We build injection moulding machines with a hydraulic double toggle clamp and need the crosshead for one frame size. The crosshead joins the clamp cylinder's piston rod to the upper and lower toggle links and slides on two fixed rods, one on each side. Machine builders fit it new; service fitters need it as a spare.

It pushes to close the mould and pulls to open it, so its load reverses every cycle. It runs indoors behind guards, among oil mist and dust. Worn sliding surfaces must be renewable without scrapping the crosshead, and must wear before the rods do. The link pins must neither turn nor work out.

We have a machine shop, paint shop and assembly hall. Outside firms supply plate work, welding, forgings, castings, mouldings, heat treatment, bearings and standard hardware.

| Item | Target or limit |
| --- | --- |
| Yearly number | 150 |
| Cylinder | 80 mm bore, 45 mm rod, 140 bar both ways |
| Piston rod end | flat shoulder from 45 mm down to M30 x 2, with nut |
| Guide rods | 50 mm e7, hardened and chromed, 500 mm apart |
| Link pins | 28 mm m6, case-hardened, 190 mm apart about the piston rod |
| Link eyes | just under 40 mm wide, 70 mm across, swinging freely |
| Hardest push | links 60° from the piston rod's axis |
| Side load | 2 kN on each guide rod |
| Motion | 300 mm stroke, 0.5 m/s, 10 cycles a minute |
| Life of the main structure | 20 million cycles |
| Play on guide rods | 0.05 to 0.20 mm |
| Temperature | slides freely when 5 K warmer or cooler than the platen |
| Room | 660 mm along the guide line, 280 mm along the link line, 90 mm deep |
| Mass | 32 kg at most |
| Greasing | weekly, with a hand gun |
| Brackets | one M12 fixing on each side, 222 mm apart |

## Design

**What the cylinder and links do to it**

The 80 mm piston has 5,027 mm² of area, so 140 bar pushes with 70 kN. Behind the 45 mm rod 3,436 mm² remains, which pulls with 48 kN. Each link takes half of the push along the axis, 35 kN. At 60° that makes 35 / cos 60° = 70 kN on each pin, of which 61 kN points inward at the piston rod. The two inward parts cancel through the middle of the crosshead. The guide rods see only 2 kN each.

The strong part is therefore the short path from piston rod to link pins. The arms to the guide rods mainly hold position.

**A cross with forked ends**

The neighbours fix a cross: guide bores at 250 mm on either side, pins at 95 mm above and below. The open question is how to hold the pins. A single ear with an overhung pin is simpler to machine, but its load acts 20 mm out from the ear. That gives 70,000 × 20 = 1.4 million N mm on a 28 mm pin, or 650 MPa. I use two ears to each link, so that the pin works in double shear.

Each ear is 37 mm thick at the pin. After chamfers 35 mm bears, so the mean pressure is 35,000 / (28 × 35) = 36 MPa. The bores are H7, and the m6 pin sits closely in both ears while the link turns on it. A 10 mm hole through one ear of each clevis takes a spring pin to ISO 8752, which locks the link pin. It breaks into the bore at front and back, while the hardest push bears 60° round from there.

The clevis root lies 41 mm from the pin centre. Its 6 mm corner radii bring it to 39 mm at the link's edges, so the 35 mm radius of the eye clears by 4 mm.

**One iron casting for the body**

A block of 596 × 250 × 78 mm weighs over 80 kg in iron, and about two thirds would become chips. A cross flame-cut from 78 mm steel plate wastes less, but with this outline it comes to about 36 kg with its bushes, over the limit. A weldment puts weld toes at the ear roots, where the load reverses. Forging dies are hard to justify for 150 a year; a sand casting pattern is not.

I choose ductile iron GJS-600, with a yield of about 340 MPa in walls over 60 mm thick. Taking only 54 mm of hub width beside the bore and ignoring the arms, bending through the hub is 35,000 × 95 / (54 × 78² / 6) = 61 MPa. The inward push adds 61,000 / (54 × 78) = 14 MPa, which makes 75 MPa. An ear root sees about 36 MPa from bending and compression together. Against yield this leaves room for the stress raisers at bores and corners; fatigue is still open.

The mould parts at the height of the pin axes, and 1.5° of draft runs both ways from there. The arms are 91 mm wide. Each side has a recess 14 mm deep and about 25 mm high, which leaves a flange above and below. The four recesses save about 1.5 kg. They are undercut, so they need cores. The hub is cast solid and drilled.

**Fixing the piston rod so that reversal does not knock**

The rod's shoulder sits in a 45 H7 mouth 10 mm deep. Its threaded end passes through a 31 mm bore, and the nut bears on the opposite pad. Tightened to 450 N m, the nut clamps with about 450 / (0.18 × 0.030) = 83 kN, which is 1.7 times the return pull, so the joint stays shut.

Clamping and thrust add up on the shoulder. Its area, from 45 mm down to the 32 mm chamfered mouth of the bore, is 786 mm². The stress is 153,000 / 786 = 195 MPa, against the 204 MPa I allow, which is 0.6 of yield. The torque must therefore be controlled.

**Slides that can be renewed**

Running the casting directly on the rods would scrap the whole body when a bore wears. A standard 50 mm ball bush is 100 mm long, more than the 90 mm of room, and wants a closer rod than e7. I press in a plain bush of grey iron GJL-300. It is softer than the hardened rod, so it wears first. It also expands almost as the body does, so its fit hardly changes with temperature; bronze would carry the load, but expands more.

The bush is 79 mm long, with 59 mm of plain land between its grooves and chamfers. The pressure is 2,000 / (50 × 59) = 0.7 MPa.

Its outside is 63.066 to 63.096 mm (t7) in a 63 H7 seat, an interference of 0.036 to 0.096 mm. I estimate that pressing closes the bore by 0.025 to 0.067 mm. I therefore turn the bore to 50.080 to 50.105 mm (D7), which gives 0.063 to 0.155 mm of play on the rod without honing after assembly.

**Getting grease to the rod**

Each end boss has a bought R1/8 nipple to DIN 71412 A, both on the same side of the crosshead. Its drilling meets a lengthwise channel on the outside of the bush. Two 4 mm holes lead from the channel to two ring grooves in the bore. The groove flanks slope at 20°, so the moving rod draws grease under the lands. There are no wipers; spent grease leaves at both ends and takes dirt with it.

**Machining in few settings**

Three round pads on each broad face stand 2 mm proud, so the cutter that faces them clears the arms. In the clevises, round cheeks 48 mm across stand out from the cast walls and are milled to a 40 mm gap. They guide the link.

Two set-ups mill the faces, seats and stepped bore. The seats and the stepped bore share one, which keeps them parallel. A third bores each pair of ears in line from outside and cuts the grease ports. The two M12 holes are drilled through, so they also hold the casting on its fixture. Two shallow 18 mm spot faces lie farther out on the arms.

The body is stress relieved before machining and painted yellow. Bores, threads, cheeks, shoulder and nut face stay bare.

The bushes are turned from continuous-cast tube, with outside, bore and grooves in one chucking. The channel and feed holes follow.

**Assembly**

1. Wash the body, clear the grease drillings, and gauge the seats and their pitch.
2. Turn each bush so that its channel faces the drilling, and press it in from the piston rod side until it is flush at the nut face. It stands 1 mm proud at the other end.
3. Gauge the bores, then fit the nipples with sealant and pump until grease shows.
4. In the machine, hoist the crosshead by a bar through the upper clevis. Fit guide rods, piston rod and nut, then links, pins and spring pins.

**Check against the brief**

| Target | Verdict |
| --- | --- |
| Room 660 × 280 × 90 mm | met: 596 × 250 × 79 mm |
| Mass 32 kg | met: about 29 kg |
| Piston rod, 70 kN push and 48 kN pull | to be tested: shoulder 195 MPa and clamping 83 kN both depend on the nut's friction |
| Link pins, 70 kN each | to be tested: pin bending estimated at 195 to 290 MPa; ask the buyer for the pins' fatigue strength |
| Pins neither turn nor work out | open: the buyer's pins need a 10 mm cross hole; at friction 0.2 the spring pin then takes 70 × 0.2 / 2 = 7 kN a side, against 35 kN |
| Link eyes swing freely | met: 4 mm at the clevis root, 1.5 mm to each cast wall |
| Side load 2 kN | not shown: 0.7 MPa on the bush, whose limit at 0.5 m/s must be found |
| Play 0.05 to 0.20 mm | met by calculation: 0.063 to 0.155 mm; gauge after pressing |
| 5 K difference | to be tested, and open until the rods' pitch is known, see below |
| 20 million cycles | to be tested; nominal hub amplitude 75 × (70 + 48) / 140 = 63 MPa; local stress at bores and ear roots must be worked out first |
| Renewable slides | met: bushes press out through open seats |
| Weekly greasing | hand gun met; the interval is to be tested at speed and in dust |
| M12 fixings | met: 222 mm apart |

The weak spots are these:

- **Guide pitch.** A 5 K difference moves the pitch by 500 × 0.000011 × 5 = 0.028 mm, and the seats may be 0.03 mm out. Together they use 0.058 mm of the least play, 0.063 mm, and leave almost nothing for error in the rods' own pitch. The buyer must give the rods' pitch tolerance before release. If it is over 0.005 mm, the bush bores must be turned larger: 0.04 mm more gives at most 0.195 mm of play, still within the limit.
- **Shoulder.** Over-tightening the nut overloads it, and so does the right torque on a thread slightly more slippery than assumed. Clamping must stay under 204 × 786 − 70,000 = 90 kN, so the torque must be reset from the force measured on the real thread.
- **Pins.** A bending pin presses harder at the cheek edges, by estimate 105 to 165 MPa. A soft or loose pin will not do. H7 with m6 can leave 0.013 mm of clearance, so the pins are to be picked to fit their bores.
- **Bush angle.** The channel must face its drilling within about 8°.
- **Arms.** At 2,000 × 250 / (74 × 63² / 6) = 10 MPa they are heavier than their load needs.

design.py (build123d, millimetres) builds the pieces and their assembly, and ends with product, the parts list, where each made piece names the folder of its shop programs. Its other words: joins: how the copies of a body hold; order: each copy with the way it comes from, and how far; part_of: the larger machine; yearly: how many are made in a year; spec: the ratings, loads, sizes and flows of such a product; tolerances: datums, sizes and fits that matter, by piece.

FILE: design.py
"""Crosshead of an injection moulding machine's toggle clamp."""
import math

from build123d import *


# Casting: arms along X, clevises along Y, guide bores along Z; widths hold at the parting
DEPTH = 78  # over the machined pads
PAD = 2  # the underside has the same three pads as the top
TOP = DEPTH - PAD
DRAFT = 1.5  # degrees, both ways from the parting at the height of the pins
EDGE_R = 2.5
GUIDE_X = 250
ARM_W = 91
BOSS_D = 96
BOSS_BLEND = 120
HUB_D = 99
EARS_W = 114  # over both ears of a clevis
EAR_BLEND = 12
TIP_Y = 125
TIP_R = 4
TIP_TOP = 49
TIP_BEVEL = 40  # degrees
BEVEL_BLEND = 45
HEEL = 5  # the bevel under a tip
HEEL_BLEND = 12
ROOT_Y = 54
ROOT_R = 6
CLEVIS_GAP = 43  # as cast
CHEEK_D = 48  # round faces that guide the link
RECESS_Z = 41  # the far side has the same recesses
RECESS_H = 21  # before the draft, which opens it to about 25 at its floor
RECESS_DEEP = 14
RECESS_DRAFT = 5
RECESS_FROM, RECESS_TO = 59, 212
RECESS_RUN_OUT = 35  # degrees, into the boss
RECESS_RUN_OUT_R = 40
RECESS_END_R = 14
RECESS_R = 7

# Machined faces of the casting; it is hoisted by a bar through the upper clevis, and so hangs as it is fitted
SEAT_D = 63  # H7, takes a guide bush
SEAT_ZONE = 0.06  # position of one seat from the other, so that the bushes run free on both rods
ROD_SEAT_D = 45  # H7, takes the piston rod's shoulder
ROD_SEAT_DEEP = 10
ROD_END_D = 31  # clears the rod's M30 x 2 end, whose nut bears on the lower pad at 450 N m
MOUTH_CHAMFER = 1  # on the rod seat and both mouths of each ear
BORE_CHAMFER = 0.5  # on the other bores
PIN_Y, PIN_Z = 95, 37
PIN_D = 28  # H7, bored in line; the case-hardened link pin, m6, sits fast in both ears and the link's bush turns on it
LINK_GAP = 40  # between the cheeks
KEEPER_X = 41
KEEPER_D = 10  # takes a spring pin, ISO 8752, that locks the link pin
KEEPER_SPOT_D, KEEPER_SPOT_Z = 12, 67
SPOT_X, SPOT_D, SPOT_DEEP = 145, 18, 1.5  # shallow spot faces
FIXING_X, FIXING_D = 111, 12  # M12, ISO 261, for brackets
FIXING_CORE_D, FIXING_THREAD = 10.2, 24  # drilled through, so that they also hold the casting on its fixture
PORT_Y, PORT_Z = 45, DEPTH / 2  # grease ports Rp1/8, ISO 7-1
PORT_SPOT_D, PORT_CORE_D, PORT_THREAD = 20, 8.6, 9  # the spot face leaves room for an 11 mm socket

# Guide bush: grey iron, which runs in and wears before the rod does
GUIDE_ROD_D = 50  # the machine's rods, e7, hardened and chromed
BORE_D = GUIDE_ROD_D + 0.09  # D7; pressed in, it closes evenly by about 0.05 and leaves about 0.1 of play on the rod
BUSH_D = SEAT_D + 0.08  # t7, a press fit in its H7 seat (ISO 286), gripped over its whole length
BORE_LIMITS, BUSH_LIMITS = [-0.01, 0.015], [-0.014, 0.016]  # D7 and t7, about the sizes as drawn
BUSH_L = DEPTH + 1
BUSH_CHAMFER = 1.5
LEAD_IN, LEAD_ANGLE = 2, 15
GROOVE_FLOOR, GROOVE_DEEP, GROOVE_ANGLE = 3, 1, 20  # the sloping flanks wedge the grease under the lands
GROOVE_PITCH = 22
CHANNEL_R, CHANNEL_DEEP = 5, 1.5  # runs along the outside from the port to both feed holes
FEED_D = 4

# Grease nipple R1/8, DIN 71412 A
GREASE_NIPPLE_D = 9.728  # thread, major diameter
GREASE_NIPPLE_DEEP = 5.5  # length of the thread
GREASE_NIPPLE_AF = 11  # hexagon, across flats
GREASE_NIPPLE_BODY = 3  # height of the hexagon
GREASE_NIPPLE_ANGLE = 0  # the head's lean from the thread's axis
GREASE_NIPPLE_Z = 3  # height at which the head's axis leaves the thread's
GREASE_NIPPLE_OUT = 0  # along the head's axis to its foot
GREASE_NIPPLE_HEAD = 6.5  # diameter of the head's bead, which the coupler grips
GREASE_NIPPLE_PITCH = 0.907

THRUST = 70000  # N, from the clamp cylinder
LINK_ANGLE = math.radians(60)  # from the rod's axis, where the links push hardest

UPWARD = (Align.CENTER, Align.CENTER, Align.MIN)
PARTING = Plane.XY.offset(PIN_Z)
GUIDES = [(x, 0) for x in (-GUIDE_X, GUIDE_X)]
SPOTS = [(x, 0) for x in (-SPOT_X, SPOT_X)]
FIXINGS = [(x, 0) for x in (-FIXING_X, FIXING_X)]
KEEPERS = [(KEEPER_X, y) for y in (-PIN_Y, PIN_Y)]
PINS = [(y, PIN_Z) for y in (-PIN_Y, PIN_Y)]
PORTS = [Location((x, PORT_Y, PORT_Z), (-90, 0, 0)) for x, _ in GUIDES]
GROOVES = [(BUSH_L + side * GROOVE_PITCH) / 2 for side in (-1, 1)]


def tan(degrees):
    return math.tan(math.radians(degrees))


def drafted(outline, low, high):
    """A face on the parting, drawn down to low and up to high."""
    lower = mirror(extrude(outline, PIN_Z - low, taper=DRAFT), PARTING)
    return lower + extrude(outline, high - PIN_Z, taper=DRAFT)


def beam():
    """Arms and ears, with rounded edges."""
    with BuildSketch(PARTING) as plan:
        Rectangle(2 * GUIDE_X, ARM_W)
        Rectangle(EARS_W, 2 * TIP_Y)
        with Locations(GUIDES):
            Circle(BOSS_D / 2)
        with GridLocations(0, 2 * TIP_Y, 1, 2):
            RectangleRounded(CLEVIS_GAP, 2 * (TIP_Y - ROOT_Y), ROOT_R, mode=Mode.SUBTRACT)
        fillet(plan.vertices().filter_by(lambda v: math.isclose(abs(v.Y), ARM_W / 2) and abs(v.X) > EARS_W), BOSS_BLEND)
        fillet(plan.vertices().filter_by(lambda v: math.isclose(abs(v.Y), ARM_W / 2) and abs(v.X) < EARS_W), EAR_BLEND)
        fillet(plan.vertices().filter_by(lambda v: math.isclose(abs(v.Y), TIP_Y)), TIP_R)
    blank = drafted(plan.sketch.face(), 0, DEPTH)
    with BuildPart() as part:
        with BuildSketch(Plane.YZ) as side:
            Polygon((0, PAD), (TIP_Y - HEEL / tan(TIP_BEVEL), PAD), (TIP_Y, PAD + HEEL), (TIP_Y + 1, PIN_Z), (TIP_Y, TIP_TOP),
                    (TIP_Y - (TOP - TIP_TOP) / tan(TIP_BEVEL), TOP), (0, TOP), align=None)
            fillet(side.vertices().group_by(Axis.Y)[0].sort_by(Axis.X)[-1], HEEL_BLEND)
            fillet(side.vertices().group_by(Axis.Y)[-1].sort_by(Axis.X)[-1], BEVEL_BLEND)
            mirror(about=Plane.YZ)
        extrude(amount=GUIDE_X + BOSS_D, both=True)
        add(blank, mode=Mode.INTERSECT)
        broad = part.faces().filter_by(lambda f: abs(f.normal_at().Z) > 0.1).edges()
        fillet([e for e in broad if broad.count(e) == 1], EDGE_R)
    return part.part


def boss(diameter, stock):
    """A round boss through the whole depth; its ends are the pads, with rims at 45 degrees."""
    r, low, high = diameter / 2, PAD + 0.5, TOP - 0.5
    foot, head = r - (PIN_Z - low) * tan(DRAFT), r - (high - PIN_Z) * tan(DRAFT)
    inset = low + stock
    with BuildPart() as part:
        with BuildSketch(Plane.XZ):
            Polygon((0, -stock), (foot - inset, -stock), (foot, low), (r, PIN_Z), (head, high), (head - inset, DEPTH + stock), (0, DEPTH + stock), align=None)
        revolve()
    return part.part


def recesses():
    """The hollows in the arms' sides, which run out into ear and boss."""
    floor, out = ARM_W / 2 - RECESS_DEEP, 3 * RECESS_DEEP
    with BuildPart() as part:
        with BuildSketch() as plan:
            Polygon((RECESS_FROM, floor), (RECESS_TO, floor), (RECESS_TO + out / tan(RECESS_RUN_OUT), floor + out), (RECESS_FROM, floor + out), align=None)
            fillet(plan.vertices().group_by(Axis.Y)[0].sort_by(Axis.X)[0], RECESS_END_R)
            fillet(plan.vertices().group_by(Axis.Y)[0].sort_by(Axis.X)[-1], RECESS_RUN_OUT_R)
        extrude(amount=DEPTH)
        with BuildSketch(Plane.YZ), Locations((floor + out / 2, RECESS_Z)):
            Trapezoid(RECESS_H + 4 * out * tan(RECESS_DRAFT), 2 * out, 90 - RECESS_DRAFT, rotation=90)
        extrude(amount=GUIDE_X + BOSS_D, mode=Mode.INTERSECT)
        ledges = part.faces().filter_by(lambda f: abs(f.normal_at().Z) > 0.9)
        fillet(ledges.edges().filter_by(lambda e: e.center().Y < floor + out - 1), RECESS_R)
        mirror(about=Plane.YZ)
        mirror(about=Plane.XZ)
    return part.part


def make_casting(stock=0):
    """The body without its bores; stock stands on the pads and cheeks."""
    arms, hollows, hub, end = beam(), recesses(), boss(HUB_D, stock), boss(BOSS_D, stock)
    with BuildPart() as casting:
        add([arms, hub])
        with PolarLocations(GUIDE_X, 2):
            add(end)
        add(hollows, mode=Mode.SUBTRACT)
        fillet(casting.edges(Select.NEW), EDGE_R)
        rise = CLEVIS_GAP - LINK_GAP
        with Locations([Location((side * (LINK_GAP / 2 + rise), y, z), (0, -side * 90, 0)) for side in (-1, 1) for y, z in PINS]):
            Cone(CHEEK_D / 2 + rise, CHEEK_D / 2 - stock, rise + stock, align=UPWARD)
    return casting.part


def bore(diameter, low, high, under, over):
    """The room of a bore along Z, with a chamfer under and over it."""
    r = diameter / 2
    outline = [(0, low), (r + under, low), (r, low + under), (r, high - over), (r + over, high), (0, high)]
    return revolve(Plane.XZ * Polygon(*dict.fromkeys(outline), align=None))


def make_body():
    casting, shoulder = make_casting(), DEPTH - ROD_SEAT_DEEP
    seat = bore(SEAT_D, 0, DEPTH, BORE_CHAMFER, BORE_CHAMFER)
    rod = bore(ROD_END_D, 0, shoulder, BORE_CHAMFER, BORE_CHAMFER) + bore(ROD_SEAT_D, shoulder, DEPTH, 0, MOUTH_CHAMFER)
    pin = bore(PIN_D, LINK_GAP / 2, EARS_W / 2, MOUTH_CHAMFER, MOUTH_CHAMFER)
    with BuildPart() as body:
        add(casting)
        add(rod, mode=Mode.SUBTRACT)
        with Locations(GUIDES):
            add(seat, mode=Mode.SUBTRACT)
        with Locations([Location((0, y, z), (0, side * 90, 0)) for side in (-1, 1) for y, z in PINS]):
            add(pin, mode=Mode.SUBTRACT)
        with Locations(Plane.XY.offset(TOP)):
            with Locations(KEEPERS):
                CounterBoreHole(KEEPER_D / 2, KEEPER_SPOT_D / 2, TOP - KEEPER_SPOT_Z, TOP)
            with Locations(SPOTS):
                Hole(SPOT_D / 2, SPOT_DEEP)
            with Locations(FIXINGS):
                CounterBoreHole(FIXING_CORE_D / 2, FIXING_D / 2, FIXING_THREAD, TOP)
        with Locations(PORTS):
            CounterBoreHole(PORT_CORE_D / 2, GREASE_NIPPLE_D / 2, PORT_THREAD, PORT_Y)
            Cylinder(PORT_SPOT_D / 2, BOSS_D / 2, align=UPWARD, mode=Mode.SUBTRACT)
    return body.part


def make_guide_bush():
    with BuildPart() as bush:
        with BuildSketch(Plane.XZ) as wall:
            r, lead = BUSH_D / 2, LEAD_IN * tan(LEAD_ANGLE)
            Polygon((BORE_D / 2, 0), (r - lead, 0), (r, LEAD_IN), (r, BUSH_L - LEAD_IN), (r - lead, BUSH_L), (BORE_D / 2, BUSH_L), align=None)
            chamfer(wall.vertices().group_by(Axis.X)[0], BUSH_CHAMFER)
            with Locations([((BORE_D + GROOVE_DEEP) / 2, z) for z in GROOVES]):
                Trapezoid(GROOVE_FLOOR + 2 * GROOVE_DEEP / tan(GROOVE_ANGLE), GROOVE_DEEP, GROOVE_ANGLE, rotation=-90, mode=Mode.SUBTRACT)
        revolve()
        channel = Plane.YZ.shift_origin((0, BUSH_D / 2 - CHANNEL_DEEP + CHANNEL_R, BUSH_L / 2))
        with BuildSketch(channel):
            SlotCenterToCenter(GROOVE_PITCH, 2 * CHANNEL_R, rotation=90)
            split(bisect_by=Plane.YZ)
        revolve(axis=Axis(channel.origin, (0, 0, 1)), mode=Mode.SUBTRACT)
        with BuildSketch(Plane.XZ), Locations([(0, z) for z in GROOVES]):
            Circle(FEED_D / 2)
        extrude(amount=-BUSH_D, mode=Mode.SUBTRACT)
    return bush.part


def make_grease_nipple_nipple():
    lean = math.radians(GREASE_NIPPLE_ANGLE)
    along = (math.sin(lean), 0, math.cos(lean))
    with BuildPart() as nipple:
        Cylinder(GREASE_NIPPLE_D / 2, GREASE_NIPPLE_DEEP, align=(Align.CENTER, Align.CENTER, Align.MAX))
        chamfer(nipple.edges().group_by(Axis.Z)[0], 0.6)
        with BuildSketch():
            RegularPolygon(GREASE_NIPPLE_AF / 2, 6, major_radius=False, rotation=30)  # a flat faces +x
        extrude(amount=GREASE_NIPPLE_BODY)
        with BuildSketch(Plane(origin=(0, 0, GREASE_NIPPLE_Z), x_dir=(along[2], 0, -along[0]), z_dir=(0, -1, 0))):  # half the head
            f = GREASE_NIPPLE_OUT
            Polygon((0, 0), (3, 0), (3, f), (2.45, f + 1.4), (2.45, f + 2.8), (GREASE_NIPPLE_HEAD / 2, f + 3.8), (GREASE_NIPPLE_HEAD / 2, f + 4.9), (1.6, f + 7.5), (0, f + 7.5), align=None)
        revolve(axis=Axis((0, 0, GREASE_NIPPLE_Z), along))
        with Locations(Plane(origin=(0, 0, GREASE_NIPPLE_Z), x_dir=(along[2], 0, -along[0]), z_dir=along).offset(GREASE_NIPPLE_OUT + 7.5)):
            Cylinder(1, 1, mode=Mode.SUBTRACT)
            with Locations((0, 0, -0.9)):
                Sphere(0.9)  # the ball that closes it
        with Locations((0, 0, -GREASE_NIPPLE_DEEP)):
            Cylinder(1.25, GREASE_NIPPLE_DEEP + GREASE_NIPPLE_Z, align=(Align.CENTER, Align.CENTER, Align.MIN), mode=Mode.SUBTRACT)
    return nipple.part


POSE = Rot(0, 0, -90)

if __name__ == "__main__":
    bush, nipple = make_guide_bush(), make_grease_nipple_nipple()
    assembly = Compound(children=[
        POSE * make_body(),  # Body-1
        *[POSE * Pos(*at) * bush for at in GUIDES],  # Guide bush
        *[POSE * port * nipple for port in PORTS],  # Grease nipple
    ])

product = {
    "name": "Toggle clamp crosshead",
    "yearly": 150,
    "part_of": "injection moulding machine",
    "pieces": {
        # The body's bores, threads, cheeks, rod shoulder and nut face stay unpainted
        "Body": {"folder": "body", "material": "ductile iron GJS-600", "finish": "#e8b81c paint"},
        "Guide bush": {"folder": "guide_bush", "material": "cast iron GJL-300", "finish": "cast iron"},
        # The nipple's thread is tapered and set with sealant; it is drawn straight
        "Grease nipple": {"bought": "grease nipple R1/8, DIN 71412 A, straight", "material": "zinc steel", "finish": "zinc steel", "grams": 6,
                          "threads": [{"male": True, "d": GREASE_NIPPLE_D, "pitch": GREASE_NIPPLE_PITCH, "from": [0, 0, -GREASE_NIPPLE_DEEP], "to": [0, 0, 0]}]},
    },
    "joins": [[f"Guide bush-{n}", "Body-1", "press"] for n in (1, 2)],
    "order": [
        {"put": ["Body-1"]},
        {"put": ["Guide bush-1", "Guide bush-2"], "from": [0, 0, 1], "travel": BUSH_L + 5},
        {"put": ["Grease nipple-1", "Grease nipple-2"], "from": [1, 0, 0], "travel": 15},
    ],
    "tolerances": {
        "Body": {"datums": [[ROD_SEAT_D / 2, 0, 0], [-GUIDE_X, 0, DEPTH / 2]],
                 "features": [{"at": [GUIDE_X, 0, DEPTH / 2], "d": SEAT_D, "size": "H7", "position": SEAT_ZONE}]},
        "Guide bush": {"datums": [[BUSH_D / 2, 0, BUSH_L / 2]],
                       "features": [{"at": [d / 2, 0, BUSH_L / 2], "size": limits} for d, limits in ((BORE_D, BORE_LIMITS), (BUSH_D, BUSH_LIMITS))]},
    },
    "spec": {
        "size": [2 * TIP_Y, 2 * GUIDE_X + BOSS_D, BUSH_L],
        "grams": 29000,
        # Rods and pins are the machine's own, in plain ISO 286 fits
        "mates": [["Guide bush-1", f"guide rod {GUIDE_ROD_D}"], ["Guide bush-2", f"guide rod {GUIDE_ROD_D}"], ["Body-1", f"piston rod {ROD_SEAT_D}"],
                  ["Body-1", f"link pin {PIN_D}"], ["Body-1", f"M{FIXING_D}"]],
        # In the machine z is level and the body hangs on its rods; these are the closing loads, and opening reverses 70% of them
        "loads": [{"on": "Body-1", "newtons": THRUST, "way": [0, 0, -1], "at": [0, 0, DEPTH - ROD_SEAT_DEEP]},
                  *({"on": "Body-1", "newtons": round(THRUST / 4 / math.cos(LINK_ANGLE)), "at": [x, side * (LINK_GAP + EARS_W) / 4, z],
                     "way": [-math.copysign(math.sin(LINK_ANGLE), x), 0, math.cos(LINK_ANGLE)]} for x, z in PINS for side in (-1, 1))],
        "flows": [{"of": "grease", "bar": 400,
                   "in": [PORT_Y - PORT_THREAD, y, PORT_Z], "out": [0, y, GROOVES[1]], "bore": 3} for y, _ in GUIDES],
    },
}
